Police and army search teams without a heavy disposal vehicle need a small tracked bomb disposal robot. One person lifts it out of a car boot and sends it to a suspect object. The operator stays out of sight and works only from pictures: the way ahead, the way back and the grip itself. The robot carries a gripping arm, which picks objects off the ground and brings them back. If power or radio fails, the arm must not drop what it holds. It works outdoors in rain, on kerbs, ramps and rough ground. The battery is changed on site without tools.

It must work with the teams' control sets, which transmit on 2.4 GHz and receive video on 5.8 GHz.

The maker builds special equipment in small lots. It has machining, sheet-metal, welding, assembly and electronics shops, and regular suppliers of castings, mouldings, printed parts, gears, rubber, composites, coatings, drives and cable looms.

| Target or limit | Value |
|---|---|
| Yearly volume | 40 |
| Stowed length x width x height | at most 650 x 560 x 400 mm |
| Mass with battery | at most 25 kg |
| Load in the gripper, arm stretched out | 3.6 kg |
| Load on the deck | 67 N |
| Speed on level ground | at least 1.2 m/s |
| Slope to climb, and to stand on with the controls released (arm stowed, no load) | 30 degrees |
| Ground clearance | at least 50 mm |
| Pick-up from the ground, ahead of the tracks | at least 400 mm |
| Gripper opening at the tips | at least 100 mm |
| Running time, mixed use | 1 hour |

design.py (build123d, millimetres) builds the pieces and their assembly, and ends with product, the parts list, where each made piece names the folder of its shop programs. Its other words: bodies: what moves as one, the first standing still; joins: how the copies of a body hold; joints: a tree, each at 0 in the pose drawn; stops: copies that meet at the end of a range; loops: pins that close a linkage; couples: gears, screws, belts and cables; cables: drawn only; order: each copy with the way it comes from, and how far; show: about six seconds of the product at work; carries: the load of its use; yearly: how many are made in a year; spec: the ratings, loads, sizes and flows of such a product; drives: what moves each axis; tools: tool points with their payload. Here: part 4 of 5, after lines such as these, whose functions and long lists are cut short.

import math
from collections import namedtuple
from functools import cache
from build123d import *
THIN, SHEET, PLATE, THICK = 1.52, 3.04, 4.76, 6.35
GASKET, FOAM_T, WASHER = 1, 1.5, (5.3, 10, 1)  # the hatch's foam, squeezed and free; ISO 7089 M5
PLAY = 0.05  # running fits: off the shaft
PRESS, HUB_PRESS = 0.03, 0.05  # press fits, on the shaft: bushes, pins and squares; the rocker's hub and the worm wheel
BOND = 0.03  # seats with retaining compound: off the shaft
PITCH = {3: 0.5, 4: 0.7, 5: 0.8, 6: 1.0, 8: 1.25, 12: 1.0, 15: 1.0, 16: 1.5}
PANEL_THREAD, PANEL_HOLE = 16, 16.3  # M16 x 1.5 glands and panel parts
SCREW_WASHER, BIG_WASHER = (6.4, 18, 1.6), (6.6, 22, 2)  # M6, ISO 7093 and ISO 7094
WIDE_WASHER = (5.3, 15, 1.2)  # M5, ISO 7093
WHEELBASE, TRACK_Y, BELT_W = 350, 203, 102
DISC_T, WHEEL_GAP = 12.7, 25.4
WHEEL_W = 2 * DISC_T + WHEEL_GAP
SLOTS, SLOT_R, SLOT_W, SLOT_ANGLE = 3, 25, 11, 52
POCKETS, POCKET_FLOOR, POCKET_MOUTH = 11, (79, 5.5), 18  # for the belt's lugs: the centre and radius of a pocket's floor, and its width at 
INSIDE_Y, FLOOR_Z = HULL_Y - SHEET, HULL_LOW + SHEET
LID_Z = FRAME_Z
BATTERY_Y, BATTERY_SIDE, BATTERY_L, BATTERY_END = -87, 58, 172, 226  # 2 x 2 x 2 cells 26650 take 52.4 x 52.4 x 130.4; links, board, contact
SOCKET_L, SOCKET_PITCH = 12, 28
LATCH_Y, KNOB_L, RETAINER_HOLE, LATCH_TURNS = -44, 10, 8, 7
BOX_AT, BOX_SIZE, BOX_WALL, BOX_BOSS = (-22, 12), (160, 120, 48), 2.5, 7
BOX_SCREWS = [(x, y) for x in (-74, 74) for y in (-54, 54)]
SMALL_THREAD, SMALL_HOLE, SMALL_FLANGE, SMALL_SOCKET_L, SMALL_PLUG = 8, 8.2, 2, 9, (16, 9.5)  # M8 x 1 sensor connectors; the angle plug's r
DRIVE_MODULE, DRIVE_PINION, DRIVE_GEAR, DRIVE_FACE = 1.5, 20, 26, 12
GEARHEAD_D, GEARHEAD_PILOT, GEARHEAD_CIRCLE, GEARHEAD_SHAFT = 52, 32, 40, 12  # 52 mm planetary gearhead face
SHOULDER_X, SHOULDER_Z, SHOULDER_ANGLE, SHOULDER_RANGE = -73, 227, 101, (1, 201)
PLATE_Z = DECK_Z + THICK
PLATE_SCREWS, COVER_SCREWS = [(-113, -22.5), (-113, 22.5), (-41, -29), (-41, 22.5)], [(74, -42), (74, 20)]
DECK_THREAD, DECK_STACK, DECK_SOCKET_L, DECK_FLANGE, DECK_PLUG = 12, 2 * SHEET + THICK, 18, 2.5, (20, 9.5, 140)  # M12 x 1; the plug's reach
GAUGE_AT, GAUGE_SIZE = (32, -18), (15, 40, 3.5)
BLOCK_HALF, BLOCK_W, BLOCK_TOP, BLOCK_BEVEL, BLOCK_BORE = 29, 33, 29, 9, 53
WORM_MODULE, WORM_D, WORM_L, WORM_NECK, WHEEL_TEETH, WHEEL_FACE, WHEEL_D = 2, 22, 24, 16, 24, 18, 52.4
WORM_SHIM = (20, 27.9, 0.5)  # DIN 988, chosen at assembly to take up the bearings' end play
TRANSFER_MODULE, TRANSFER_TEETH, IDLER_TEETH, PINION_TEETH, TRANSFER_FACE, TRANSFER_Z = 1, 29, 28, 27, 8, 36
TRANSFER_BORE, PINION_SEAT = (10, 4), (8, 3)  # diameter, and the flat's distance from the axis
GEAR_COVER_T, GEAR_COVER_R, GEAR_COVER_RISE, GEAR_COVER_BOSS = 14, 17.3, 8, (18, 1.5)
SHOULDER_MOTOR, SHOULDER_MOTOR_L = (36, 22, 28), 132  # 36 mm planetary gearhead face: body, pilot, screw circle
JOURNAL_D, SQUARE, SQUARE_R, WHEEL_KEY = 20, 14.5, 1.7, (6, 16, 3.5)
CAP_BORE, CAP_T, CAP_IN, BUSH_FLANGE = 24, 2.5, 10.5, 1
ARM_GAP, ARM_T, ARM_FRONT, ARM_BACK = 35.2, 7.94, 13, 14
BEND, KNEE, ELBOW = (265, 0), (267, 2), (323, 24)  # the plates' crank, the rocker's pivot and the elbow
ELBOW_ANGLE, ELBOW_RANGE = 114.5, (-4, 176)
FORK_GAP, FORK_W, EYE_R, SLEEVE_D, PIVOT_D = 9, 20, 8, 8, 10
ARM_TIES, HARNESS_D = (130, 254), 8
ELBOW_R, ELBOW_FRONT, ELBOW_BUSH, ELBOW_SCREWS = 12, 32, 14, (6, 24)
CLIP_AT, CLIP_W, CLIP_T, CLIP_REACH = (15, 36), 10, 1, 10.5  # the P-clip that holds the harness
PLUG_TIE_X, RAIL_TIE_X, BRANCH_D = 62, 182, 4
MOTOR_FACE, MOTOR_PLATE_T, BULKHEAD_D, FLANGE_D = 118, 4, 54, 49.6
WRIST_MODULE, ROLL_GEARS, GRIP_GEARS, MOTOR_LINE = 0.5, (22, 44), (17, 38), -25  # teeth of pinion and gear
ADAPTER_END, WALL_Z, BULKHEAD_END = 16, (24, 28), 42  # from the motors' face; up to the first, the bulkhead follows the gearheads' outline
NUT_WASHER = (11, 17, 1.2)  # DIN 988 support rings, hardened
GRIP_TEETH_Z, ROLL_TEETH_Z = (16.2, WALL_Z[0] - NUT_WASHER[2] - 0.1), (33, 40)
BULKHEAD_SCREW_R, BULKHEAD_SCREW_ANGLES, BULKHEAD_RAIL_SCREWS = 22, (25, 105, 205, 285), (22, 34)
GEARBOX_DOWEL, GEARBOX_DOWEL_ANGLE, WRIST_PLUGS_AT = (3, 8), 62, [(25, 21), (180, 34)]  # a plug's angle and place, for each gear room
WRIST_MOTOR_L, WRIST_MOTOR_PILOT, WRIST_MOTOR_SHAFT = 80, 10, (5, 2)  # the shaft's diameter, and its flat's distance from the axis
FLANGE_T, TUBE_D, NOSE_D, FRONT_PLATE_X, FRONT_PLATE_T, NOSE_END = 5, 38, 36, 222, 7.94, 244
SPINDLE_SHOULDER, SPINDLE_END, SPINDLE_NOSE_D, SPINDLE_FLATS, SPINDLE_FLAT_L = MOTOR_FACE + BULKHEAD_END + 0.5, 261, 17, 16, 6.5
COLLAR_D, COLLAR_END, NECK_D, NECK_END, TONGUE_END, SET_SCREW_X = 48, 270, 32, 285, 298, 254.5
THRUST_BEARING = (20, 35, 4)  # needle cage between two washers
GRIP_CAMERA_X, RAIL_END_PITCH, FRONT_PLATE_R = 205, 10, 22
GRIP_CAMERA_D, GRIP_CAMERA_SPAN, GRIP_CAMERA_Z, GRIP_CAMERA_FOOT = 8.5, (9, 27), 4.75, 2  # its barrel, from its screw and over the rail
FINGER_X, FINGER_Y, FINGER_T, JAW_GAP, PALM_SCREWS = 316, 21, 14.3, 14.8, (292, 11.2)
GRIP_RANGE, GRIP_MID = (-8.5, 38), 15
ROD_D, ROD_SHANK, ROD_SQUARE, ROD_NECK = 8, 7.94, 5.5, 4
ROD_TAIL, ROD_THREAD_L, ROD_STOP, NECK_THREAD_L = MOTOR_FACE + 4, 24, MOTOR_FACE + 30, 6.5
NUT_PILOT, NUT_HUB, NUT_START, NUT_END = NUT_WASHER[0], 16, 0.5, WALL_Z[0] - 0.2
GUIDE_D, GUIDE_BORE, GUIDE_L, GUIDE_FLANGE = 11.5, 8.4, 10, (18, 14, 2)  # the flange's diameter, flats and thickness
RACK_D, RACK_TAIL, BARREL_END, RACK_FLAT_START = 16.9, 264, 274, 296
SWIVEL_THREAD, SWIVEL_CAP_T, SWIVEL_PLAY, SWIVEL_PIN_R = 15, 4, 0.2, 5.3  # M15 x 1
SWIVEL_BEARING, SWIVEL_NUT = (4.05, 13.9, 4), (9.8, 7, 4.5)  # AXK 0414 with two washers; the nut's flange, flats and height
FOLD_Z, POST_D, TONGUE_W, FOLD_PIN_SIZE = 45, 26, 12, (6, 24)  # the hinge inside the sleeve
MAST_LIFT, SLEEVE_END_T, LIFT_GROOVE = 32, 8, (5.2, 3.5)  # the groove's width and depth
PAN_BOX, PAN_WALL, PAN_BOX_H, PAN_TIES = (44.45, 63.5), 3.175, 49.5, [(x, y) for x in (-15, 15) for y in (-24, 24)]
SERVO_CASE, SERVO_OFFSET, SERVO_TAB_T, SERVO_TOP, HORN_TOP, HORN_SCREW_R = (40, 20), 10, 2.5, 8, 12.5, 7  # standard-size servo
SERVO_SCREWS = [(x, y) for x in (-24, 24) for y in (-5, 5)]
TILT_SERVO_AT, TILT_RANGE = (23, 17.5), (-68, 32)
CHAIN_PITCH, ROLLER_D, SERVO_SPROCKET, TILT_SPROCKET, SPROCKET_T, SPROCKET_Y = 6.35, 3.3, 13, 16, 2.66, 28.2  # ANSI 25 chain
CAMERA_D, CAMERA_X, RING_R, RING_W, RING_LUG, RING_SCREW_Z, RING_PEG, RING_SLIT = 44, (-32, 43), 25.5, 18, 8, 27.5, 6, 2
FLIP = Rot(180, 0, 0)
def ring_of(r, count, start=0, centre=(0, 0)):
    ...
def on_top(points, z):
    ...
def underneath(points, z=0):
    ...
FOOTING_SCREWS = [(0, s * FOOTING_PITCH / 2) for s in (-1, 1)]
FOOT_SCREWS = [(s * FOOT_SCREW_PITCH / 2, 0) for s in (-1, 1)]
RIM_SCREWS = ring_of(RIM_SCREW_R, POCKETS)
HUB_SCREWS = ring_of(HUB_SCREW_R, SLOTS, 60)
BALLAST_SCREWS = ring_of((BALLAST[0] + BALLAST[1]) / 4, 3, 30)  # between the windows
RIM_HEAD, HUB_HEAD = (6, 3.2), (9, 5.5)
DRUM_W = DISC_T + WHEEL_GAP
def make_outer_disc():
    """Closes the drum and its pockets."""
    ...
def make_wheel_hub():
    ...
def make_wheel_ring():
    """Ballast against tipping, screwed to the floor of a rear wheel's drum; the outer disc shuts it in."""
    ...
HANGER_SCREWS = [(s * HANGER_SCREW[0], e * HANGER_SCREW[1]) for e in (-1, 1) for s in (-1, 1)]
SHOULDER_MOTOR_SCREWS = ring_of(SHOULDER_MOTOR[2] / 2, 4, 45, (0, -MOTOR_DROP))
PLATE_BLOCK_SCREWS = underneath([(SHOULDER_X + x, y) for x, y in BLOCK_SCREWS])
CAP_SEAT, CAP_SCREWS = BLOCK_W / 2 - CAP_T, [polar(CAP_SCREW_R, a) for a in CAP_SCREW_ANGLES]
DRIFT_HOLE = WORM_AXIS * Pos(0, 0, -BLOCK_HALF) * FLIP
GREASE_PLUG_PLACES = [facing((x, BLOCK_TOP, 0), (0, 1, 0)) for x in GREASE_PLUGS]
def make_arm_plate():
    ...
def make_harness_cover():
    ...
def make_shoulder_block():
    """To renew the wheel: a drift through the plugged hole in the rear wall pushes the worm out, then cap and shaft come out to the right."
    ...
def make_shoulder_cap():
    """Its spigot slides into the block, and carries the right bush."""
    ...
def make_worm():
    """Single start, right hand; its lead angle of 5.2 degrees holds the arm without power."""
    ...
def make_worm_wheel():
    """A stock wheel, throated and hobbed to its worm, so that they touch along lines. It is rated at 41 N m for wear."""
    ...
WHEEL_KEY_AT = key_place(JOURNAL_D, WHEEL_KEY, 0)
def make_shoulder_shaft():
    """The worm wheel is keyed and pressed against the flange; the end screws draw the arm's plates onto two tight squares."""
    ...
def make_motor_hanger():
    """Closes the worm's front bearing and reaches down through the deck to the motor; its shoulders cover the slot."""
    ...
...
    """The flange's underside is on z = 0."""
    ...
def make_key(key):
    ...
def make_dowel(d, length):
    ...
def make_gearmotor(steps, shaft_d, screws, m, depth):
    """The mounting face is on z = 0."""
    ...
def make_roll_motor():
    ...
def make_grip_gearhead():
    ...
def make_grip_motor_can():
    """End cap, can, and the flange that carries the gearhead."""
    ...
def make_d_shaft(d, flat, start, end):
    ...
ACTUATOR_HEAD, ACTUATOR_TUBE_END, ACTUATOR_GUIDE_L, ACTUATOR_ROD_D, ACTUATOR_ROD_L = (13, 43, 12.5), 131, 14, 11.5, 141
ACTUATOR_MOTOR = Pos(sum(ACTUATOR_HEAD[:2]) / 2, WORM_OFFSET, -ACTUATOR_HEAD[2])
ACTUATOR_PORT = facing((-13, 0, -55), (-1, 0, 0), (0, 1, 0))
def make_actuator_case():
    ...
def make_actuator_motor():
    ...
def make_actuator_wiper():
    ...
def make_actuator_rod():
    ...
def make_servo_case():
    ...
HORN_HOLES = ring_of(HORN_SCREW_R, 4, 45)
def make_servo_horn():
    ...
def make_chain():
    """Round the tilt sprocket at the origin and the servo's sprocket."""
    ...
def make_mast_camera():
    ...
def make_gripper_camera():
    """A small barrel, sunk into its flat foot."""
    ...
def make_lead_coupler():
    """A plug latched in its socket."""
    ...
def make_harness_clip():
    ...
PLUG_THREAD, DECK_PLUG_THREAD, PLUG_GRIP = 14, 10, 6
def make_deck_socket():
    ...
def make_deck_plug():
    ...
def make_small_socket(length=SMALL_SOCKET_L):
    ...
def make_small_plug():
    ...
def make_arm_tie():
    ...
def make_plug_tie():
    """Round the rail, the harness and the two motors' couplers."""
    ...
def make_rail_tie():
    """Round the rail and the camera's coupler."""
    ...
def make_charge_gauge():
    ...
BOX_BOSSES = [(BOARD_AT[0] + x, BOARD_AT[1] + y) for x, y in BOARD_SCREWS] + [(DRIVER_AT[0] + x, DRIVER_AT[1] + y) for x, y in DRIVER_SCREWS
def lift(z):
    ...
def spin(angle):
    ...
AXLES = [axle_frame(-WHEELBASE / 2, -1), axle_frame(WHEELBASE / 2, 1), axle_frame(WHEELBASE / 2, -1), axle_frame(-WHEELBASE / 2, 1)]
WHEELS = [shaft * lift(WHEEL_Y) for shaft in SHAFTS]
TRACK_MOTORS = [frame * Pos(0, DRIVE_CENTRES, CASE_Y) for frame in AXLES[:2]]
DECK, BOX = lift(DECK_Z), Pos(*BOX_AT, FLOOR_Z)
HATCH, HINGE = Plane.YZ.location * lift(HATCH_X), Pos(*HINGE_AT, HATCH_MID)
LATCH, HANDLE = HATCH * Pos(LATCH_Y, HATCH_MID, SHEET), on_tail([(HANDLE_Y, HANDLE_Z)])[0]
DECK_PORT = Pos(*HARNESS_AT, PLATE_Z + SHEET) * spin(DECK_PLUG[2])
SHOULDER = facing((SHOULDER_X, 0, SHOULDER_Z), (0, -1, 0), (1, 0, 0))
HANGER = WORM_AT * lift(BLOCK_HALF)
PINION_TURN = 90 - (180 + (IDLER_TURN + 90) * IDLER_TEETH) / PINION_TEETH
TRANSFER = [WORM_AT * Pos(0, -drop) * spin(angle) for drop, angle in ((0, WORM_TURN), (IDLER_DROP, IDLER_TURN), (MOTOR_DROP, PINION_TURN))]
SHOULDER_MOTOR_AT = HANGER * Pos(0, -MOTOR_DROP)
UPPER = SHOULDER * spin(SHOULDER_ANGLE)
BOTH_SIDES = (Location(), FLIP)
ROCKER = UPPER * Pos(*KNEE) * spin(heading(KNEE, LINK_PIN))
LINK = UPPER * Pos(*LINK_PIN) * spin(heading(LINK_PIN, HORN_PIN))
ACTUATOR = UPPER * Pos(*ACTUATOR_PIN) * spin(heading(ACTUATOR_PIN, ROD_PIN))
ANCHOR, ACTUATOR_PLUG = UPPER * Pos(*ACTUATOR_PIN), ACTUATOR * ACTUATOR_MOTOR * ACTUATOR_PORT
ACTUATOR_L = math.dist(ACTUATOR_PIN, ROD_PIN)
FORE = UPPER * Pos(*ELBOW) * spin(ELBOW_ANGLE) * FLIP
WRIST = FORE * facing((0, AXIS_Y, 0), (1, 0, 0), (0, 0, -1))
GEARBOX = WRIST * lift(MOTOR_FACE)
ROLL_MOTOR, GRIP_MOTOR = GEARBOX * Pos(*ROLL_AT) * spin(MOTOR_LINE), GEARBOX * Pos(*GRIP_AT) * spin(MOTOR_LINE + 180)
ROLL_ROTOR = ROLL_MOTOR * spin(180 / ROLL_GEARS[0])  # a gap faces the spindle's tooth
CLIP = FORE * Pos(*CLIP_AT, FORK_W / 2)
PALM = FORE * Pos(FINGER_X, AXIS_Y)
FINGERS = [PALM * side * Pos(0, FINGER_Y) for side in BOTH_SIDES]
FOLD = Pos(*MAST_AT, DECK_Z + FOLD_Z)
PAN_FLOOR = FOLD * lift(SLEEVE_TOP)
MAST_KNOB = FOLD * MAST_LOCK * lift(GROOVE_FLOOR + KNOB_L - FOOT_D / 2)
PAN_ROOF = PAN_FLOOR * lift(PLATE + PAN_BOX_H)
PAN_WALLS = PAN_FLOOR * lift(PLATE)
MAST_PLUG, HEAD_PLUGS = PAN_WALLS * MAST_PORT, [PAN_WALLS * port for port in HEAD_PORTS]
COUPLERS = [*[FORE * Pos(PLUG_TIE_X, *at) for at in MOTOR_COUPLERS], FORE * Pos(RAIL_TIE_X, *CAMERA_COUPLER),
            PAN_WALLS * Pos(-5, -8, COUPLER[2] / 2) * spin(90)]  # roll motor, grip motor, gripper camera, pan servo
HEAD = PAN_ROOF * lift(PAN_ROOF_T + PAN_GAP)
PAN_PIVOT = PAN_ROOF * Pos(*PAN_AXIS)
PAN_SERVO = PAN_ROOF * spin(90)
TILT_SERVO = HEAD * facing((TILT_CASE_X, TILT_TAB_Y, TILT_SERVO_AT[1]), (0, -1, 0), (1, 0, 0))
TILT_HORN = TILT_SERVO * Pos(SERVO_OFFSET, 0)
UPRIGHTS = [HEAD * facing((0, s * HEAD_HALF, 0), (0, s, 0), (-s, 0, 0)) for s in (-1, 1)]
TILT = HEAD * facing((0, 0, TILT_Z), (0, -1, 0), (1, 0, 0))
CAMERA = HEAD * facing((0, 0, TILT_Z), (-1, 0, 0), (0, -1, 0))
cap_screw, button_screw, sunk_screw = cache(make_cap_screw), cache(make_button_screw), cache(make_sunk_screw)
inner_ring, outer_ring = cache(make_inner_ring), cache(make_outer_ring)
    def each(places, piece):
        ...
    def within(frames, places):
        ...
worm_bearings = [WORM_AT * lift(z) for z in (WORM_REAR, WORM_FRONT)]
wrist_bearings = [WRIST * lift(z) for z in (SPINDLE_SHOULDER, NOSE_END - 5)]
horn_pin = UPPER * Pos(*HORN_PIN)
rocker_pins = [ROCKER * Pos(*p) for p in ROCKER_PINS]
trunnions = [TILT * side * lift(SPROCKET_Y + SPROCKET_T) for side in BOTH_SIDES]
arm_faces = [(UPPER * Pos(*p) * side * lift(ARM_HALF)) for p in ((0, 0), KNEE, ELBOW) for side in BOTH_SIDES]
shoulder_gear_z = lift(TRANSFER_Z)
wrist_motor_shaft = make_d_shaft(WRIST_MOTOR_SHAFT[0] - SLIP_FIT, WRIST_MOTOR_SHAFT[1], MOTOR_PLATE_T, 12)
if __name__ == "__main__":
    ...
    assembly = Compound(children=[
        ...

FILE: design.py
        *each(within(WHEELS, [lift(DISC_T)]), make_wheel_hub()),  # Wheel hub
        *each(within(WHEELS, underneath(HUB_SCREWS, HUB_HEAD[1])), cap_screw(5, 16)),  # Hub screw
        *each(within(WHEELS[1:3], [lift(DISC_T)]), make_wheel_ring()),  # Wheel ring
        *each(within(WHEELS[1:3], underneath(BALLAST_SCREWS, HUB_HEAD[1])), cap_screw(5, 16)),  # Ballast screw
        *each(within(WHEELS, [lift(DRUM_W)]), make_outer_disc()),  # Outer disc
        *each(within(WHEELS, on_top(RIM_SCREWS, WHEEL_W - RIM_HEAD[1])), cap_screw(3, 10)),  # Rim screw
        *each(within(WHEELS, [lift(WHEEL_W)]), make_ring(*SCREW_WASHER)),  # Axle washer
        *each(within(WHEELS, [lift(WHEEL_W + SCREW_WASHER[2])]), button_screw(6, 10)),  # Axle screw

        DECK * make_arm_plate(),  # Arm plate-1
        lift(PLATE_Z) * make_harness_cover(),  # Harness cover-1
        DECK_PORT * make_deck_socket(),  # Deck socket-1
        DECK_PORT * lift(-DECK_STACK) * FLIP * make_nut(DECK_THREAD, 15, 3),  # Deck nut-1
        DECK_PORT * make_deck_plug(),  # Deck plug-1
        Pos(*GAUGE_AT, PLATE_Z) * make_charge_gauge(),  # Charge gauge-1
        *each(on_top(PLATE_SCREWS, PLATE_Z), cap_screw(4, 16)),  # Plate screw
        *each(on_top(COVER_SCREWS, PLATE_Z + SHEET), cap_screw(4, 20)),  # Cover screw
        *each(underneath(PLATE_SCREWS + COVER_SCREWS, LID_Z), make_nut(4, 7, 3.2, 1.8)),  # Plate nut
        SHOULDER * make_shoulder_block(),  # Shoulder block-1
        *each(within([DECK], PLATE_BLOCK_SCREWS), sunk_screw(4, 12)),  # Block screw
        *each(within([SHOULDER], [*GREASE_PLUG_PLACES, DRIFT_HOLE]) + within([GEARBOX], WRIST_PLUGS) + [WRIST * NOSE_PLUG], button_screw(4, 4)),  # Grease plug
        SHOULDER * make_shoulder_cap(),  # Shoulder cap-1
        *each(within([SHOULDER], underneath(CAP_SCREWS, -BLOCK_W / 2)), sunk_screw(3, 8)),  # Cap screw
        *each([SHOULDER * side * lift(BLOCK_W / 2) for side in BOTH_SIDES], make_bush(JOURNAL_D, CAP_BORE + PRESS, 28, 6)),  # Shoulder bush
        *each(worm_bearings, outer_ring("7001")),  # Worm bearing cup
        *each(worm_bearings, inner_ring("7001")),  # Worm bearing cone
        TRANSFER[0] * make_worm(),  # Worm-1
        HANGER * lift(-WORM_SHIM[2]) * make_ring(*WORM_SHIM),  # Worm shim-1
        HANGER * make_motor_hanger(),  # Motor hanger-1
        *each(within([HANGER], on_top(HANGER_SCREWS[:2], THICK)), sunk_screw(3, 12)),  # Hanger screw
        HANGER * lift(THICK) * make_gear_cover(),  # Gear cover-1
        *each(within([HANGER], on_top(HANGER_SCREWS[2:], THICK + GEAR_COVER_T)), cap_screw(3, 25)),  # Gear cover screw
        TRANSFER[0] * shoulder_gear_z * make_transfer_gear(),  # Transfer gear-1
        TRANSFER[2] * shoulder_gear_z * make_shoulder_pinion(),  # Shoulder pinion-1
        TRANSFER[1] * make_idler_pin(),  # Idler pin-1
        TRANSFER[1] * shoulder_gear_z * make_idler_gear(),  # Idler gear-1
        TRANSFER[1] * lift(BLOCK_HALF) * FLIP * make_ring(*WIDE_WASHER),  # Idler washer-1
        TRANSFER[1] * lift(BLOCK_HALF - WIDE_WASHER[2]) * FLIP * button_screw(5, 12),  # Idler screw-1
        SHOULDER_MOTOR_AT * make_gearmotor([(32, -SHOULDER_MOTOR_L, -120), (35, -120, -48), (SHOULDER_MOTOR[0], -48, 0), (SHOULDER_MOTOR[1] - PLAY, 0, 2)], PINION_SEAT[0], ring_of(SHOULDER_MOTOR[2] / 2, 4, 45), 3, 7),  # Shoulder motor-1
        SHOULDER_MOTOR_AT * spin(PINION_TURN) * make_d_shaft(PINION_SEAT[0] - BOND, PINION_SEAT[1] - BOND, TRANSFER_Z - BLOCK_HALF, 17),  # Shoulder motor shaft-1
        *each(within([HANGER], on_top(SHOULDER_MOTOR_SCREWS, THICK)), sunk_screw(3, 12)),  # Shoulder motor screw
        UPPER * make_shoulder_shaft(),  # Shoulder shaft-1
        UPPER * make_worm_wheel(),  # Worm wheel-1
        UPPER * WHEEL_KEY_AT * make_key(WHEEL_KEY),  # Wheel key-1

        UPPER * lift((ARM_GAP + ARM_T) / 2) * make_left_arm_plate(),  # Left arm plate-1
        UPPER * lift(-(ARM_GAP + ARM_T) / 2) * make_right_arm_plate(),  # Right arm plate-1
        *each(arm_faces[:2], make_ring(*BIG_WASHER)),  # Shoulder washer
        *each(within(arm_faces[:2], [lift(BIG_WASHER[2])]), button_screw(6, 12)),  # Shoulder screw
        *each(arm_faces[2:], button_screw(6, 16)),  # Pivot screw
        *each([UPPER * Pos(*p) for p in (KNEE, ELBOW)], make_pivot_shaft()),  # Pivot shaft
        *each([UPPER * Pos(x, 0) for x in ARM_TIES], make_arm_tie()),  # Arm tie
        ANCHOR * make_anchor_pin(),  # Anchor pin-1
        *each(within([ANCHOR], BOTH_SIDES), make_anchor_spacer()),  # Anchor spacer
        *each([ANCHOR * side * lift(ARM_HALF) for side in BOTH_SIDES], make_ring(*WASHER)),  # Anchor washer
        *each([ANCHOR * side * lift(ARM_HALF + WASHER[2]) for side in BOTH_SIDES], button_screw(5, 12)),  # Anchor screw
        *each(within([horn_pin, *rocker_pins], [lift(-FORK_GAP / 2)]) + trunnions, make_pivot_sleeve()),  # Pivot sleeve
        horn_pin * lift(FORK_W / 2) * button_screw(5, 20),  # Fork screw-1
        ACTUATOR * make_actuator_case(),  # Actuator case-1
        ACTUATOR * ACTUATOR_MOTOR * make_actuator_motor(),  # Actuator motor-1
        ACTUATOR_PLUG * make_small_plug(),  # Actuator plug-1
        ACTUATOR * Plane.YZ.location * lift(ACTUATOR_TUBE_END) * make_actuator_wiper(),  # Actuator wiper-1
        ACTUATOR * Pos(ACTUATOR_L, 0) * make_actuator_rod(),  # Actuator rod-1
        ROCKER * make_rocker_hub(),  # Rocker hub-1
        *each([ROCKER * lift(z) for z in (FORK_GAP / 2, -FORK_GAP / 2 - PLATE)], make_rocker_plate()),  # Rocker plate
        *each(within(rocker_pins, [lift(FORK_GAP / 2 + PLATE)]), button_screw(5, 25)),  # Rocker screw
        *each(within(rocker_pins, [FLIP * lift(FORK_GAP / 2 + PLATE)]), make_nut(5, 8, 4.7, 1.5)),  # Rocker nut
        LINK * make_elbow_link(),  # Elbow link-1

        FORE * make_elbow_block(),  # Elbow block-1
        *each([FORE * side * lift(ELBOW_HALF) for side in BOTH_SIDES], make_bush(PIVOT_D, ELBOW_BUSH + PRESS, 18, 9)),  # Elbow bush
        CLIP * make_harness_clip(),  # Harness clip-1
        CLIP * lift(-FORK_W) * FLIP * button_screw(3, 25),  # Clip screw-1
        CLIP * lift(2 * CLIP_T) * make_nut(3, 5.5, 2.4),  # Clip nut-1
        FORE * make_forearm_rail(),  # Forearm rail-1
        *each(within([FORE], on_rail(ELBOW_SCREWS)), sunk_screw(5, 20)),  # Elbow screw
        *each(within([FORE], on_rail([MOTOR_FACE + z for z in BULKHEAD_RAIL_SCREWS])), sunk_screw(4, 16)),  # Rail screw
        *each(COUPLERS, make_lead_coupler()),  # Lead coupler
        FORE * Pos(PLUG_TIE_X, 0) * make_plug_tie(),  # Plug tie-1
        FORE * Pos(RAIL_TIE_X, 0) * make_rail_tie(),  # Rail tie-1
        GEARBOX * make_motor_plate(),  # Motor plate-1
        GEARBOX * make_bulkhead(),  # Bulkhead-1
        *each(within([GEARBOX], underneath(ADAPTER_SCREWS)), cap_screw(4, 12)),  # Motor plate screw
        *each(within([GEARBOX], on_top(BULKHEAD_SCREWS, BULKHEAD_END + FLANGE_T)), cap_screw(3, 10)),  # Bulkhead screw
        *each(within([GEARBOX], on_top(GEARBOX_DOWELS, 0.5)), make_dowel(*GEARBOX_DOWEL)),  # Gearbox dowel
        ROLL_MOTOR * make_roll_motor(),  # Roll motor-1
        GRIP_MOTOR * make_grip_gearhead(),  # Grip motor-1
        GRIP_MOTOR * make_grip_motor_can(),  # Grip motor can-1
        ROLL_ROTOR * wrist_motor_shaft,  # Roll motor shaft-1
        GRIP_MOTOR * wrist_motor_shaft,  # Grip motor shaft-1
        *each(within([GEARBOX], on_top(WRIST_MOTOR_SCREWS, MOTOR_PLATE_T)), sunk_screw(3, 8)),  # Wrist motor screw
        ROLL_ROTOR * make_roll_pinion(),  # Roll pinion-1
        GRIP_MOTOR * make_grip_pinion(),  # Grip pinion-1
        *each(within([ROLL_ROTOR, GRIP_MOTOR], [pinion_screw(WRIST_MOTOR_SHAFT[1] + 3)]), make_set_screw(3, 3)),  # Pinion screw
        GEARBOX * spin(MOTOR_LINE) * make_grip_nut(),  # Grip nut-1
        *each([GEARBOX * lift(z) for z in (MOTOR_PLATE_T, WALL_Z[0] - NUT_WASHER[2])], make_ring(*NUT_WASHER)),  # Nut washer
        GEARBOX * spin(MOTOR_LINE) * make_rod_guide(),  # Rod guide-1
        WRIST * spin(MOTOR_LINE) * make_push_rod(),  # Push rod-1
        WRIST * make_swivel_cap(),  # Swivel cap-1
        WRIST * lift(SWIVEL_Z) * make_ring(*SWIVEL_BEARING[:2], 1),  # Swivel washer-1
        WRIST * lift(SWIVEL_Z + 1) * make_ring(*SWIVEL_BEARING[:2], SWIVEL_BEARING[2] - 1),  # Swivel cage-1
        WRIST * lift(SWIVEL_Z + SWIVEL_BEARING[2]) * make_flange_nut(),  # Swivel nut-1
        WRIST * make_rack_head(),  # Rack head-1
        WRIST * make_wrist_tube(),  # Wrist tube-1
        *each(wrist_bearings, outer_ring("6803")),  # Wrist bearing cup
        *each(wrist_bearings, inner_ring("6803")),  # Wrist bearing cone
        WRIST * spin(MOTOR_LINE) * make_wrist_spindle(),  # Wrist spindle-1
        WRIST * lift(FRONT_PLATE_X) * make_front_plate(),  # Front plate-1
        *each(within([WRIST], on_top(RAIL_END_SCREWS, FRONT_PLATE_X + FRONT_PLATE_T)), button_screw(3, 16)),  # Front plate screw
        *each([WRIST * lift(FRONT_PLATE_X) * p * lift(5 - FRONT_PLATE_R + NOSE_D / 2) for p in FRONT_SET_SCREWS], button_screw(3, 5)),  # Nose screw
        FORE * on_rail([GRIP_CAMERA_X])[0] * make_gripper_camera(),  # Gripper camera-1
        FORE * on_rail([GRIP_CAMERA_X])[0] * lift(GRIP_CAMERA_FOOT) * button_screw(3, 10),  # Camera screw-1
        WRIST * lift(NOSE_END) * make_ring(*THRUST_BEARING[:2], 1),  # Thrust washer-1
        WRIST * lift(NOSE_END + 1) * make_ring(*THRUST_BEARING[:2], THRUST_BEARING[2] - 1),  # Thrust cage-1
        WRIST * make_wrist_collar(),  # Wrist collar-1
        *each(within([WRIST], [p * lift(16 - (COLLAR_D - SPINDLE_FLATS) / 2) for p in COLLAR_SCREWS]), make_set_screw(5, 16)),  # Collar screw
        *each([PALM * side * lift(JAW_GAP / 2) for side in BOTH_SIDES], make_palm_plate()),  # Palm plate
        *each([PALM * side * Pos(*p, JAW_GAP / 2 + THICK) for side in BOTH_SIDES for p in PALM_HOLES], button_screw(3, 12)),  # Palm screw
        *each([PALM * side * Pos(*p, JAW_GAP / 2 + THICK) for side in BOTH_SIDES for p in FINGER_PIVOTS], button_screw(5, 12)),  # Finger screw
        *each(FINGERS, make_finger_pin()),  # Finger pin
        *each(FINGERS, make_finger()),  # Finger
        *each(within(FINGERS, [PAD_AT]), make_finger_pad()),  # Finger pad

        FOLD * make_mast_foot(),  # Mast foot-1
        *each(within([FOLD], underneath(FOOT_SCREWS, -FOLD_Z - SHEET)), cap_screw(5, 12)),  # Foot screw
        FOLD * FOLD_PIN * lift(-POST_R - FOLD_PIN_SIZE[1] / 2) * make_dowel(*FOLD_PIN_SIZE),  # Fold pin-1
        FOLD * make_mast_post(),  # Mast post-1
        FOLD * make_mast_sleeve(),  # Mast sleeve-1
        FOLD * LIFT_SCREW * make_set_screw(5, 8),  # Lift screw-1
        MAST_KNOB * make_thumb_screw(),  # Mast knob-1
        PAN_FLOOR * make_pan_floor(),  # Pan floor-1
        *each(within([PAN_FLOOR], on_top(FOOT_SCREWS, PLATE)), sunk_screw(5, 12)),  # Post screw
        PAN_WALLS * make_pan_box(),  # Pan box-1
        MAST_PLUG * make_deck_socket(),  # Mast socket-1
        MAST_PLUG * lift(-PAN_WALL) * FLIP * make_nut(DECK_THREAD, 15, 3),  # Mast nut-1
        MAST_PLUG * make_deck_plug(),  # Mast plug-1
        *each(HEAD_PLUGS, make_small_socket()),  # Head socket
        *each(within(HEAD_PLUGS, [lift(-PAN_WALL) * FLIP]), make_nut(SMALL_THREAD, 10, 3)),  # Head nut
        *each(HEAD_PLUGS, make_small_plug()),  # Head plug
        PAN_ROOF * make_pan_roof(),  # Pan roof-1
        *each(within([PAN_FLOOR], underneath(PAN_TIES)), cap_screw(3, 60)),  # Tie screw
        *each([PAN_SERVO, TILT_SERVO], make_servo_case()),  # Servo
        *each([PAN_SERVO * Pos(SERVO_OFFSET, 0), TILT_HORN], make_servo_horn()),  # Servo horn
        *each(within([PAN_SERVO], underneath(SERVO_SCREWS, -SERVO_TAB_T)) + within([TILT_SERVO], on_top(SERVO_SCREWS[1::2], 0)), cap_screw(3, 8)),  # Servo screw
        PAN_PIVOT * lift(PAN_SEAT) * outer_ring("6805"),  # Pan bearing cup-1
        PAN_PIVOT * lift(PAN_SEAT) * inner_ring("6805"),  # Pan bearing cone-1
        PAN_PIVOT * make_pan_hub(),  # Pan hub-1
        HEAD * make_pan_plate(),  # Pan plate-1
        *each(within([HEAD], on_top(PAN_HORN_SCREWS, THICK)), sunk_screw(3, 20)),  # Horn screw
        *each(within([HEAD], on_top(POST_SCREWS, THICK)), make_servo_post()),  # Servo post
        *each(within([HEAD], underneath(POST_SCREWS)), sunk_screw(3, 12)),  # Servo post screw
        *each(UPRIGHTS, make_upright()),  # Upright
        *each(within(UPRIGHTS, on_top(UPRIGHT_SCREWS, PLATE)), button_screw(3, 12)),  # Upright screw
        TILT_HORN * lift(HORN_TOP) * make_servo_sprocket(),  # Servo sprocket-1
        *each(within([TILT_HORN], on_top(HORN_HOLES, HORN_TOP + SPROCKET_T)), button_screw(3, 6)),  # Sprocket screw
        TILT * lift(SPROCKET_Y) * make_tilt_sprocket(),  # Tilt sprocket-1
        TILT * Pos(0, RING_PEG, SPROCKET_Y + SPROCKET_T - 8) * make_dowel(3, 8),  # Sprocket peg-1
        TILT * lift(SPROCKET_Y + SPROCKET_T / 2) * make_chain(),  # Chain-1
        *each(within(trunnions, [lift(FORK_GAP)]), make_ring(*WASHER)),  # Trunnion washer
        *each(within(trunnions, [lift(FORK_GAP + WASHER[2])]), button_screw(5, 18)),  # Trunnion screw
        CAMERA * make_camera_ring(),  # Camera ring-1
        *each(within([CAMERA], RING_SCREWS), cap_screw(3, 16)),  # Ring screw
        CAMERA * make_mast_camera(),  # Mast camera-1
        CAMERA * lift(-CAMERA_X[0] - 5) * make_dowel(CAMERA_D - 6.1, 2),  # Camera window-1
    ])


# ======== The product

def named(piece, *numbers):
    return [f"{piece}-{n}" for n in numbers]


def batch(piece, count, index=0):
    """The index-th set of count copies."""
    return named(piece, *range(index * count + 1, (index + 1) * count + 1))


def ones(*pieces):
    return [f"{piece}-1" for piece in pieces]


def point(frame, *at):
    return [round(v, 3) for v in (frame * Pos(*at)).position]


def way(frame, *direction):
    return [round(v, 5) for v in (frame * Pos(*direction)).position - frame.position]


def made(material, finish, *names):
    return {name: {"folder": name.lower().replace(" ", "_"), "material": material, "finish": finish} for name in names}


def bought(what, finish, *names, **more):
    return {name: {"bought": what, "finish": finish, **more} for name in names}


def threads(places, d, depth, male=False, pitch=None):
    return [{"male": male, "d": d, "pitch": pitch or PITCH[d], "from": point(p, 0, 0, 0), "to": point(p, 0, 0, -depth)} for p in places]


BLACK, STEEL, DARK_STEEL, RUBBER = "#232428 anodised", "stainless steel", "blackened steel", "#56585a rubber"
TRACK_MOTOR = "DC motor 52 mm 24 V 100 W with 19:1 gearhead and encoder, 210 rpm"
SHOULDER_GEARMOTOR = "DC motor 36 mm 24 V 50 W with 120:1 gearhead and Hall encoder, 58 rpm, 4.3 N m"
ROLL_GEARMOTOR = "DC motor 22 mm 24 V 12 W with 110:1 gearhead 26 mm, 62 rpm, 1.1 N m"
GRIP_GEARMOTOR = "DC motor 30 mm 24 V 15 W with 33:1 gearhead 34 mm, 200 rpm, 0.5 N m"
ACTUATOR_NAME = "short linear actuator 24 V 40 W with side motor, 100 mm stroke, 1400 N at 4.5 mm/s, self-locking, with limit switches, end stops, guide bush, wiper and M8 socket"
SERVO_NAME = "standard servo 5 V, metal gears, two ball bearings, 1.3 N m, 180 degrees, with horn"
CAMERA_NAME = "bullet camera 12 V 2 W with infrared lamps and microphone"
PANEL_SCREW = "captive knurled panel screw M5 in a press-in retainer"
STRAP_HANDLE = "steel-cored sliding strap handle 172 mm with end caps, for 30 kg"
PANEL_MALE = threads([Location()], PANEL_THREAD, 8, male=True)
SMALL_NOSE = lift(SMALL_FLANGE + PLUG_GRIP)
SCREWS = {
    "ISO10642 M3x8": ["Lid screw", "Wrist motor screw", "Cap screw"], "ISO10642 M3x10": ["Floor screw"], "ISO10642 M3x20": ["Horn screw"],
    "ISO10642 M3x12": ["Hanger screw", "Shoulder motor screw", "Servo post screw"], "ISO10642 M4x12": ["Block screw"],
    "ISO10642 M4x16": ["Rail screw"], "ISO10642 M5x12": ["Post screw"], "ISO10642 M5x20": ["Elbow screw"],
    "ISO4762 M3x10": ["Rim screw"], "ISO4017 M5x16": ["Housing screw"], "ISO4762 M5x16": ["Hub screw", "Ballast screw"], "ISO4762 M3x25": ["Gear cover screw"],
    "ISO4762 M5x20": ["Slide screw"], "ISO4017 M6x50": ["Jack bolt"], "ISO4032 M6": ["Jack nut"],
    "ISO4026 M3x3": ["Pinion screw"], "ISO4026 M5x16": ["Collar screw"], "ISO4026 M5x8": ["Lift screw"], "ISO2338 6x24": ["Fold pin"]}

BRIGHT_SCREWS = {
    "ISO7380 M3x5": ["Hatch screw", "Nose screw"], "ISO7380 M3x6": ["Socket screw", "Board screw", "Sprocket screw"],
    "ISO7380 M3x10": ["Hinge screw", "Box screw", "Camera screw"], "ISO7380 M3x12": ["Palm screw", "Upright screw"], "ISO7380 M3x16": ["Front plate screw"],
    "ISO7380 M4x4": ["Grease plug"], "ISO7380 M5x12": ["Finger screw", "Handle screw", "Idler screw", "Anchor screw"], "ISO7380 M5x18": ["Trunnion screw"],
    "ISO7380 M5x20": ["Fork screw"], "ISO7380 M5x25": ["Rocker screw"], "ISO7380 M6x10": ["Axle screw"], "ISO7380 M6x12": ["Shoulder screw"],
    "ISO7380 M6x16": ["Pivot screw"], "ISO4762 M3x8": ["Servo screw"], "ISO4762 M3x10": ["Bulkhead screw"], "ISO4762 M3x16": ["Ring screw"],
    "ISO4762 M3x60": ["Tie screw"], "ISO4762 M4x12": ["Rest screw", "Motor plate screw"], "ISO4762 M4x16": ["Plate screw"], "ISO4762 M4x20": ["Cover screw"],
    "ISO4762 M5x12": ["Gearhead screw", "Foot screw"], "ISO10511 M4": ["Plate nut"], "ISO7040 M5": ["Rocker nut"],
    "ISO2338 3x8": ["Sprocket peg", "Gearbox dowel"], "CLINCH M5": ["Clinch nut"], "ISO7089 M5": ["Hatch washer", "Trunnion washer", "Anchor washer"],
    "BEARING 6901": ["Inner bearing cup", "Inner bearing cone"], "BEARING 6002": ["Outer bearing cup", "Outer bearing cone"],
    "BEARING 6803": ["Wrist bearing cup", "Wrist bearing cone"], "BEARING 6805": ["Pan bearing cup", "Pan bearing cone"],
    "ISO7380 M3x25": ["Clip screw"], "ISO4032 M3": ["Clip nut"]}

PIECES = {
    **made("aluminium 5052-H32", "#3a3d42 anodised", "Hull pan", "Hull tail", "Left side", "Right side", "Jack lug", "Deck frame", "Splash strip", "Battery hood", "Lid", "Hatch"),
    **made("aluminium 6061-T6", BLACK, "Gear case", "Idler block", "Axle housing", "Idler housing", "Wheel hub", "Arm plate", "Harness cover", "Shoulder block", "Shoulder cap",
           "Motor hanger", "Gear cover", "Left arm plate", "Right arm plate", "Rocker plate", "Elbow link", "Elbow block",
           "Motor plate", "Bulkhead", "Wrist tube", "Front plate", "Wrist collar", "Palm plate", "Mast foot", "Mast post", "Mast sleeve", "Pan floor", "Pan box",
           "Pan roof", "Pan hub", "Pan plate", "Servo post", "Upright", "Camera ring", "Servo sprocket", "Tilt sprocket"),
    **made("aluminium 6061-T6", "aluminium", "Anchor spacer"),
    **made("aluminium 7075-T6", BLACK, "Forearm rail", "Finger"),
    **made("acetal (POM)", "#26272a plastic", "Wheel drum", "Rear drum", "Outer disc", "Arm rest"),
    **made("stainless steel 303", STEEL, "Pivot shaft", "Push rod", "Wheel ring"),
    **made("stainless steel 420", STEEL, "Drive axle", "Idler axle"),
    **made("alloy steel 42CrMo4", DARK_STEEL, "Shoulder shaft", "Anchor pin", "Grip pinion"),
    **made("case-hardening steel 16MnCr5", DARK_STEEL, "Drive gear", "Drive pinion", "Transfer gear", "Idler gear", "Shoulder pinion", "Roll pinion", "Wrist spindle"),
    **made("case-hardening steel 16MnCr5", "polished steel", "Worm"),
    **made("phosphor bronze", "bronze", "Idler pin", "Rocker hub", "Grip nut", "Rod guide", "Rack head", "Swivel cap", "Pivot sleeve", "Finger pin"),
    **made("rubber NBR", "black rubber", "Finger pad"),
    **made("foam", "black rubber", "Hatch gasket"),
    **made("FR4", "green plastic", "Control board"),
    **{name: {"bought": size, "finish": DARK_STEEL} for size, names in SCREWS.items() for name in names},
    **{name: {"bought": size, "finish": STEEL} for size, names in BRIGHT_SCREWS.items() for name in names},
    **bought("laced two-ply rubber track belt 102 x 1250 with chevron cleats and drive lugs", RUBBER, "Track", material="rubber NR", grams=780),
    **bought(TRACK_MOTOR, "zinc steel", "Track motor", grams=1590, threads=threads(on_top(ring_of(GEARHEAD_CIRCLE / 2, 4, 45), 0), 5, 10)),
    **bought(TRACK_MOTOR, STEEL, "Track motor shaft", material="steel C45", grams=35),
    **bought(SHOULDER_GEARMOTOR, "zinc steel", "Shoulder motor", grams=520, threads=threads(on_top(ring_of(SHOULDER_MOTOR[2] / 2, 4, 45), 0), 3, 7)),
    **bought(SHOULDER_GEARMOTOR, STEEL, "Shoulder motor shaft", material="steel C45", grams=10),
    **bought(ROLL_GEARMOTOR, DARK_STEEL, "Roll motor", grams=160, threads=threads(on_top(ROLL_MOTOR_HOLES, 0), 3, 6)),
    **bought(ROLL_GEARMOTOR, STEEL, "Roll motor shaft", material="steel C45", grams=3),
    **bought(GRIP_GEARMOTOR, BLACK, "Grip motor", grams=90, threads=threads(on_top(GRIP_MOTOR_HOLES, 0), 3, 6)),
    **bought(GRIP_GEARMOTOR, "#6c6f74 paint", "Grip motor can", grams=150),
    **bought(GRIP_GEARMOTOR, STEEL, "Grip motor shaft", material="steel C45", grams=3),
    **bought(ACTUATOR_NAME, "aluminium", "Actuator case", material="aluminium 6061-T6", grams=170),
    **bought(ACTUATOR_NAME, BLACK, "Actuator motor", grams=190, threads=threads([ACTUATOR_PORT * SMALL_NOSE], SMALL_THREAD, PLUG_GRIP, male=True, pitch=1)),
    **bought(ACTUATOR_NAME, "black plastic", "Actuator wiper", grams=4),
    **bought(ACTUATOR_NAME, STEEL, "Actuator rod", material="stainless steel 304", grams=70),
    **bought(SERVO_NAME, "black plastic", "Servo", grams=58),
    **bought(SERVO_NAME, "aluminium", "Servo horn", material="aluminium 6061-T6", grams=4, threads=threads(on_top(HORN_HOLES, HORN_TOP), 3, 2.9)),
    **bought("roller chain ANSI 25, 32 links with its connecting link", DARK_STEEL, "Chain", material="steel C45", grams=28),
    **bought(CAMERA_NAME, BLACK, "Mast camera", grams=170),
    **bought(CAMERA_NAME, "clear", "Camera window", material="glass", grams=6),
    **bought("wide-angle micro camera 12 V 1 W, 165 degrees, on a foot", BLACK, "Gripper camera", grams=6),
    **bought("wide-angle panel camera 12 V 1 W, 165 degrees, M16", BLACK, "Rear camera", grams=25, threads=PANEL_MALE),
    **bought("sealed latching power switch 32 V 10 A, M16", STEEL, "Power switch", grams=25, threads=PANEL_MALE),
    **bought("sealed panel fuse holder M16 with 6.3 x 32 fuse, 10 A", "black plastic", "Fuse holder", grams=15, threads=PANEL_MALE),
    **bought("whip antenna with two feeds, 2.4 and 5.8 GHz, in an M16 gland", "#3a3d42 plastic", "Antenna", grams=35, threads=PANEL_MALE),
    **bought("bolt-down fuse holder 32 V with slow 50 A fuse", "black plastic", "Main fuse", grams=35, threads=threads(underneath(FOOTING_SCREWS), 3, 8)),
    **bought("sealed contactor 32 V 70 A, 24 V 2 W coil with its diode", "black plastic", "Contactor", grams=45, threads=threads(underneath(FOOTING_SCREWS), 3, 8)),
    **bought("GLAND M16", "black plastic", "Mast gland", "Supply gland"),
    **bought("sealed keyed panel socket M16, with inserts from 2 x 20 A and 4 signals to 12 x 3 A and coaxial", "black plastic", "Box socket", grams=8,
             threads=PANEL_MALE + threads([lift(2 + PLUG_GRIP)], PLUG_THREAD, PLUG_GRIP, male=True, pitch=1)),
    **bought("sealed keyed field-wired cable plug with screw ring, for the M16 socket", "black plastic", "Box plug", grams=9, threads=threads(underneath([(0, 0)], 2), PLUG_THREAD, PLUG_GRIP + 0.6, pitch=1)),
    **bought("sealed keyed panel socket M12, 9 x 2 A, with its O-ring", DARK_STEEL, "Deck socket", "Mast socket", grams=14,
             threads=threads([Location()], DECK_THREAD, DECK_SOCKET_L, male=True) + threads([lift(DECK_FLANGE + PLUG_GRIP)], DECK_PLUG_THREAD, PLUG_GRIP, male=True, pitch=1)),
    **bought("sealed keyed angle plug with screw ring, 9 x 2 A", "black plastic", "Deck plug", "Mast plug", grams=10,
             threads=threads(underneath([(0, 0)], DECK_FLANGE), DECK_PLUG_THREAD, PLUG_GRIP + 0.6, pitch=1)),
    **bought("sealed keyed panel socket M8, 4 x 3 A, with its O-ring", DARK_STEEL, "Head socket", grams=5,
             threads=threads([Location()], SMALL_THREAD, SMALL_SOCKET_L, male=True, pitch=1) + threads([SMALL_NOSE], SMALL_THREAD, PLUG_GRIP, male=True, pitch=1)),
    **bought("sealed keyed angle plug M8 with screw ring, 4 x 3 A", "black plastic", "Head plug", "Actuator plug", grams=5,
             threads=threads(underneath([(0, 0)], SMALL_FLANGE), SMALL_THREAD, PLUG_GRIP + 0.6, pitch=1)),
    **bought("sealed keyed latching in-line plug and socket, up to 3 x 3 A at 2 mm pitch", "black plastic", "Lead coupler", grams=2),
    **bought("locknut M8x1", "zinc steel", "Head nut", material="brass C360", threads=threads([lift(3)], SMALL_THREAD, 3, pitch=1)),
    **bought("locknut M12x1", "zinc steel", "Deck nut", "Mast nut", material="brass C360", threads=threads([lift(3)], DECK_THREAD, 3)),
    **bought("locknut M16x1.5", "zinc steel", "Panel nut", material="brass C360", threads=threads([lift(4)], PANEL_THREAD, 4)),
    **bought("lithium iron phosphate battery 25.6 V 3.2 Ah, high-rate cells for 60 A peak, with protection board and thermistor", "blue plastic", "Battery", grams=830),
    **bought("blind-mate battery socket 60 A", "black plastic", "Battery socket", grams=20, threads=threads(on_top([(0, s * SOCKET_PITCH / 2) for s in (-1, 1)], 0), 3, 7)),
    **bought("P-clip for an 8 mm cable", "black plastic", "Harness clip", material="PA6"),
    **bought("cable tie 3.6 mm", "black plastic", "Arm tie", "Plug tie", "Rail tie", material="PA6"),
    **bought("eight-step LED charge gauge 24 V", "#55585c plastic", "Charge gauge", grams=6),
    **bought("polycarbonate enclosure 160 x 120 x 50 with brass inserts", "light grey plastic", "Electronics box", material="PC",
             threads=threads(on_top(BOX_SCREWS, BOX_SIZE[2]) + underneath(BOX_SCREWS), 3, 9) + threads(on_top(BOX_BOSSES, BOX_BOSS), 3, 5.8)),
    **bought("clear lid for enclosure 160 x 120", "clear", "Box lid", material="PC"),
    **bought("dual motor driver 24 V 2 x 30 A with encoder inputs, position hold, overcurrent and heat protection", "aluminium", "Track driver", grams=110),
    **bought("radio receiver 2.4 GHz 5 V with failsafe and battery telemetry", "black plastic", "Receiver", grams=12),
    **bought("video and sound transmitter 5.8 GHz 12 V 2 W", "aluminium", "Video transmitter", grams=18),
    **bought("offset hinge 44 mm", DARK_STEEL, "Hinge on hull", "Hinge on hatch", material="stainless steel 304"),
    **bought("knurled thumb screw M5x10", STEEL, "Mast knob", material="stainless steel 304", threads=threads([Location()], 5, KNOB_L, male=True)),
    **bought(PANEL_SCREW, STEEL, "Hatch knob", material="stainless steel 304", threads=threads([lift(-SHEET)], 5, KNOB_L - SHEET, male=True)),
    **bought(PANEL_SCREW, STEEL, "Knob retainer", material="stainless steel 304"),
    **bought(STRAP_HANDLE, "black plastic", "Carry handle", material="PVC", grams=35),
    **bought(STRAP_HANDLE, DARK_STEEL, "Handle cap", material="zinc"),
    **bought("O-ring 2.62 mm cord, 1160 mm round", "black rubber", "Lid seal", material="rubber EPDM"),
    **bought("rotary shaft seal 15 x 26 x 7", "black rubber", "Axle seal", material="rubber NBR", grams=5),
    **bought("parallel key DIN 6885 A 4x4x20", STEEL, "Hub key", material="steel C45"),
    **bought("parallel key DIN 6885 A 5x5x10", STEEL, "Gear key", material="steel C45"),
    **bought("parallel key DIN 6885 A 6x6x16", STEEL, "Wheel key", material="steel C45"),
    **bought("large washer ISO 7093 M6", DARK_STEEL, "Axle washer", material="stainless steel 304"),
    **bought("large washer ISO 7093 M5", DARK_STEEL, "Idler washer", material="stainless steel 304"),
    **bought("hardened support ring DIN 988 SS 11 x 17 x 1.2", STEEL, "Nut washer", material="spring steel"),
    **bought("all-metal locking flange nut M4", STEEL, "Swivel nut", material="stainless steel 304", threads=threads([lift(SWIVEL_NUT[2])], ROD_NECK, SWIVEL_NUT[2])),
    **bought("extra large washer ISO 7094 M6", DARK_STEEL, "Shoulder washer", material="stainless steel 304"),
    **bought("flanged bronze bush 20 x 24 x 7", "bronze", "Shoulder bush", material="phosphor bronze"),
    **bought("flanged bronze bush 10 x 14 x 10", "bronze", "Elbow bush", material="phosphor bronze"),
    **bought("angular contact ball bearing 7001, 12 x 28 x 8", STEEL, "Worm bearing cup", "Worm bearing cone", material="bearing steel 100Cr6"),
    **bought("shim ring DIN 988 20 x 28 x 0.5", STEEL, "Worm shim", material="spring steel"),
    **bought("throated aluminium-bronze worm wheel, module 2, 24 teeth, right hand, bore 20 H7 with keyway", "bronze", "Worm wheel", material="phosphor bronze"),
    **bought("needle thrust bearing AXK 2035 with two washers, 20 x 35 x 4", STEEL, "Thrust washer", "Thrust cage", material="bearing steel 100Cr6"),
    **bought("needle thrust bearing AXK 0414 with two washers, 4 x 14 x 4", STEEL, "Swivel washer", "Swivel cage", material="bearing steel 100Cr6"),
}
PIECES["Push rod"]["threads"] = threads([lift(ROD_TAIL + ROD_THREAD_L)], ROD_D, ROD_THREAD_L, male=True) + threads([lift(ROD_END)], ROD_NECK, NECK_THREAD_L, male=True)
PIECES["Swivel cap"]["threads"] = threads([lift(SWIVEL_Z)], SWIVEL_THREAD, SWIVEL_CAP_T, male=True)
PIECES["Rack head"]["threads"] = threads(underneath([(0, 0)], RACK_TAIL), SWIVEL_THREAD, SWIVEL_CAP_T + 1.5)
PIECES["Grip nut"]["threads"] = threads([lift(NUT_END)], ROD_D, NUT_END - NUT_START)
PIECES["Finger pin"]["threads"] = threads([lift(JAW_GAP / 2)], 5, JAW_GAP)


DRUMS = ["Wheel drum-1", "Rear drum-1", "Rear drum-2", "Wheel drum-2"]  # the second and third wheels stand at the tail


def rear_ring(k):
    """A rear wheel's ballast and its screws."""
    return [f"Wheel ring-{k}", *batch("Ballast screw", 3, k - 1)] if k in (1, 2) else []


def wheel_body(k):
    own = [DRUMS[k]] + [f"{piece}-{k + 1}" for piece in ("Outer disc", "Wheel hub", "Hub key", "Axle washer", "Axle screw", "Inner bearing cone", "Outer bearing cone")]
    axle_parts = [f"{piece}-{k + 1}" for piece in ("Drive axle", "Drive gear", "Gear key")] if k < 2 else [f"Idler axle-{k - 1}"]
    return own + axle_parts + rear_ring(k) + batch("Hub screw", SLOTS, k) + batch("Rim screw", POCKETS, k)


WHEEL_JOINTS = ["left track", "right track", "left idler", "right idler"]
BODIES = {
    "hull": [],
    **{f"{name} wheel": wheel_body(k) for k, name in enumerate(WHEEL_JOINTS)},
    **{f"{side} pinion": [f"Track motor shaft-{n}", f"Drive pinion-{n}"] for n, side in ((1, "left"), (2, "right"))},
    "hatch": ones("Hatch", "Hatch gasket", "Hatch washer", "Hinge on hatch", "Knob retainer") + batch("Hatch screw", 2),
    "hatch knob": ones("Hatch knob"),
    "mast knob": ones("Mast knob"),
    "battery": ones("Battery"),
    "worm": ones("Worm", "Transfer gear") + batch("Worm bearing cone", 2),
    "idler gear": ones("Idler gear"),
    "shoulder rotor": ones("Shoulder motor shaft", "Shoulder pinion"),
    "upper arm": ones("Shoulder shaft", "Worm wheel", "Wheel key", "Left arm plate", "Right arm plate", "Anchor pin") + batch("Pivot screw", 4)
    + [copy for piece in ("Shoulder washer", "Shoulder screw", "Pivot shaft", "Anchor spacer", "Anchor washer", "Anchor screw", "Arm tie") for copy in batch(piece, 2)],
    "actuator": ones("Actuator case", "Actuator motor", "Actuator plug", "Actuator wiper"),
    "actuator rod": ones("Actuator rod"),
    "rocker": ones("Rocker hub") + batch("Rocker plate", 2) + batch("Rocker screw", 2) + batch("Rocker nut", 2) + named("Pivot sleeve", 2, 3),
    "elbow link": ones("Elbow link"),
    "forearm": ones("Elbow block", "Forearm rail", "Motor plate", "Bulkhead", "Wrist tube", "Front plate", "Roll motor", "Grip motor", "Grip motor can", "Gripper camera", "Camera screw")
    + ones("Harness clip", "Clip screw", "Clip nut", "Plug tie", "Rail tie", "Rod guide", "Thrust washer", "Pivot sleeve", "Fork screw") + named("Grease plug", 4, 5, 6) + batch("Lead coupler", 3)
    + [copy for piece in ("Elbow bush", "Elbow screw", "Rail screw", "Wrist bearing cup", "Front plate screw", "Nose screw", "Gearbox dowel", "Nut washer", "Motor plate screw") for copy in batch(piece, 2)]
    + batch("Bulkhead screw", 4) + batch("Wrist motor screw", 4),
    "roll rotor": ones("Roll motor shaft", "Roll pinion", "Pinion screw"),
    "grip rotor": ["Grip motor shaft-1", "Grip pinion-1", "Pinion screw-2"],
    "grip nut": ones("Grip nut"),
    "push rod": ones("Push rod", "Swivel cage", "Swivel nut"),
    "rack": ones("Rack head", "Swivel cap", "Swivel washer"),
    "hand": ones("Wrist spindle", "Wrist collar", "Thrust cage") + [copy for piece in ("Wrist bearing cone", "Collar screw", "Palm plate", "Finger pin") for copy in batch(piece, 2)]
    + batch("Palm screw", 4) + batch("Finger screw", 4),
    "upper finger": ["Finger-1", "Finger pad-1"],
    "lower finger": ["Finger-2", "Finger pad-2"],
    "mast post": ones("Mast post"),
    "mast": ones("Mast sleeve", "Lift screw", "Pan floor", "Pan box", "Pan roof", "Servo", "Pan bearing cup", "Mast socket", "Mast nut", "Mast plug") + ["Lead coupler-4"]
    + [copy for piece in ("Head socket", "Head nut", "Head plug", "Post screw") for copy in batch(piece, 2)] + batch("Tie screw", 4) + batch("Servo screw", 4),
    "head": ones("Servo horn", "Pan hub", "Pan bearing cone", "Pan plate", "Chain") + ["Servo-2"] + named("Servo screw", 5, 6) + batch("Horn screw", 4) + batch("Servo post", 2)
    + batch("Servo post screw", 2) + batch("Upright", 2) + batch("Upright screw", 4),
    "tilt rotor": ["Servo horn-2", "Servo sprocket-1"] + batch("Sprocket screw", 4),
    "camera": ones("Camera ring", "Mast camera", "Camera window", "Tilt sprocket", "Sprocket peg") + named("Pivot sleeve", 4, 5) + batch("Trunnion washer", 2) + batch("Trunnion screw", 2) + batch("Ring screw", 2),
}
LEFT, RIGHT, AHEAD, BEHIND, ABOVE, BELOW = [0, -1, 0], [0, 1, 0], [-1, 0, 0], [1, 0, 0], [0, 0, 1], [0, 0, -1]
OUT, BACK = way(WRIST, 0, 0, 1), way(WRIST, 0, 0, -1)
RAIL_SIDE = way(FORE, 0, 1, 0)


def hinge(name, on, moves, frame, axis=None, **more):
    return {"name": name, "type": "hinge", "on": on, "moves": moves, "at": point(frame, 0, 0, 0), "axis": axis or way(frame, 0, 0, 1), **more}


def slide(name, on, moves, frame, axis, travel, **more):
    return {**hinge(name, on, moves, frame, axis, **more), "type": "slide", "range": travel}


KNOB_TURNS, LOCK_TURNS, UNLATCHED = 16 * 360, 5 * 360, LATCH_TURNS * 360
RACK_TRAVEL = [a * RACK_RATE for a in GRIP_RANGE]
JOINTS = [
    *[hinge(name, "hull", f"{name} wheel", axle * lift(TRACK_Y), LEFT) for name, axle in zip(WHEEL_JOINTS, AXLES)],
    *[hinge(f"{side} motor", "hull", f"{side} pinion", motor, LEFT) for side, motor in zip(("left", "right"), TRACK_MOTORS)],
    hinge("shoulder", "hull", "upper arm", SHOULDER, range=[a - SHOULDER_ANGLE for a in SHOULDER_RANGE]),
    hinge("worm", "hull", "worm", TRANSFER[0]),
    hinge("idler gear", "hull", "idler gear", TRANSFER[1] * lift(TRANSFER_Z + TRANSFER_FACE / 2)),
    hinge("shoulder motor", "hull", "shoulder rotor", SHOULDER_MOTOR_AT),
    hinge("elbow", "upper arm", "forearm", FORE, LEFT, range=[a - ELBOW_ANGLE for a in ELBOW_RANGE]),
    hinge("rocker", "upper arm", "rocker", ROCKER),
    hinge("elbow link", "rocker", "elbow link", LINK),
    hinge("actuator swing", "upper arm", "actuator", ACTUATOR),
    slide("actuator stroke", "actuator", "actuator rod", ACTUATOR * Pos(ACTUATOR_TUBE_END, 0), way(ACTUATOR, 1, 0, 0), [end - ACTUATOR_L for end in ACTUATOR_ENDS]),
    hinge("wrist", "forearm", "hand", WRIST * lift(FRONT_PLATE_X)),
    hinge("roll motor", "forearm", "roll rotor", ROLL_MOTOR),
    hinge("gripper", "hand", "upper finger", FINGERS[0], range=list(GRIP_RANGE)),
    hinge("lower finger", "hand", "lower finger", FINGERS[1]),
    slide("rack", "hand", "rack", WRIST * lift(PALM_SCREWS[0]), OUT, RACK_TRAVEL),
    slide("push rod", "forearm", "push rod", GEARBOX * lift(GUIDE_STOP + GUIDE_L / 2), OUT, RACK_TRAVEL),
    hinge("grip nut", "forearm", "grip nut", GEARBOX * lift(GRIP_TEETH_Z[0])),
    hinge("grip motor", "forearm", "grip rotor", GRIP_MOTOR),
    hinge("mast fold", "hull", "mast post", FOLD, LEFT, range=[0, 90], after={"mast knob": LOCK_TURNS, "mast lift": MAST_LIFT}, holds_by=["Mast sleeve-1", "Mast foot-1"]),
    slide("mast lift", "mast post", "mast", FOLD * lift(POST_TOP), ABOVE, [0, MAST_LIFT], after={"mast knob": LOCK_TURNS}, holds_by=["Mast knob-1", "Mast post-1"]),
    {**hinge("mast knob", "mast", "mast knob", MAST_KNOB), "type": "screw", "pitch": PITCH[5], "range": [0, KNOB_TURNS], "comes_out": True},
    hinge("pan", "mast", "head", HEAD * Pos(*PAN_AXIS), range=[-90, 90]),
    hinge("tilt", "head", "camera", TILT, RIGHT, range=list(TILT_RANGE)),
    hinge("tilt servo", "head", "tilt rotor", TILT_HORN, RIGHT),
    {**hinge("hatch knob", "hatch", "hatch knob", LATCH), "type": "screw", "pitch": PITCH[5], "range": [0, UNLATCHED]},
    hinge("hatch", "hull", "hatch", HINGE, BELOW, range=[0, 110], after={"hatch knob": UNLATCHED}, holds_by="hand"),
    slide("battery", "hull", "battery", Pos(BATTERY_END, BATTERY_Y, FLOOR_Z + BATTERY_SIDE / 2), BEHIND, [0, BATTERY_L + 20], after={"hatch knob": UNLATCHED, "hatch": 110}, comes_out=True),
]


def couple(follows, drive, ratio, *between):
    return {"follows": follows, "drive": drive, "ratio": ratio, "between": list(between)}


COUPLES = [
    *[couple(f"{side} motor", f"{side} track", -DRIVE_GEAR / DRIVE_PINION, f"Drive pinion-{n}", f"Drive gear-{n}") for n, side in ((1, "left"), (2, "right"))],
    *[{"follows": f"{side} idler", "drive": f"{side} track", "between": [DRUMS[n + 1], DRUMS[n - 1]], "belt": f"Track-{n}"} for n, side in ((1, "left"), (2, "right"))],
    couple("worm", "shoulder", WHEEL_TEETH, "Worm-1", "Worm wheel-1"),
    couple("idler gear", "worm", -TRANSFER_TEETH / IDLER_TEETH, "Idler gear-1", "Transfer gear-1"),
    couple("shoulder motor", "idler gear", -IDLER_TEETH / PINION_TEETH, "Shoulder pinion-1", "Idler gear-1"),
    couple("roll motor", "wrist", -ROLL_GEARS[1] / ROLL_GEARS[0], "Roll pinion-1", "Wrist spindle-1"),
    couple("rack", "gripper", RACK_RATE, "Rack head-1", "Finger-1"),
    couple("lower finger", "rack", 1 / RACK_RATE, "Finger-2", "Rack head-1"),
    couple("push rod", "rack", 1, "Push rod-1", "Swivel cap-1"),
    couple("grip nut", "push rod", -360 / PITCH[ROD_D], "Grip nut-1", "Push rod-1"),
    couple("grip motor", "grip nut", -GRIP_GEARS[1] / GRIP_GEARS[0], "Grip pinion-1", "Grip nut-1"),
    {"follows": "tilt servo", "drive": "tilt", "between": ["Servo sprocket-1", "Tilt sprocket-1"], "belt": "Chain-1"},
]
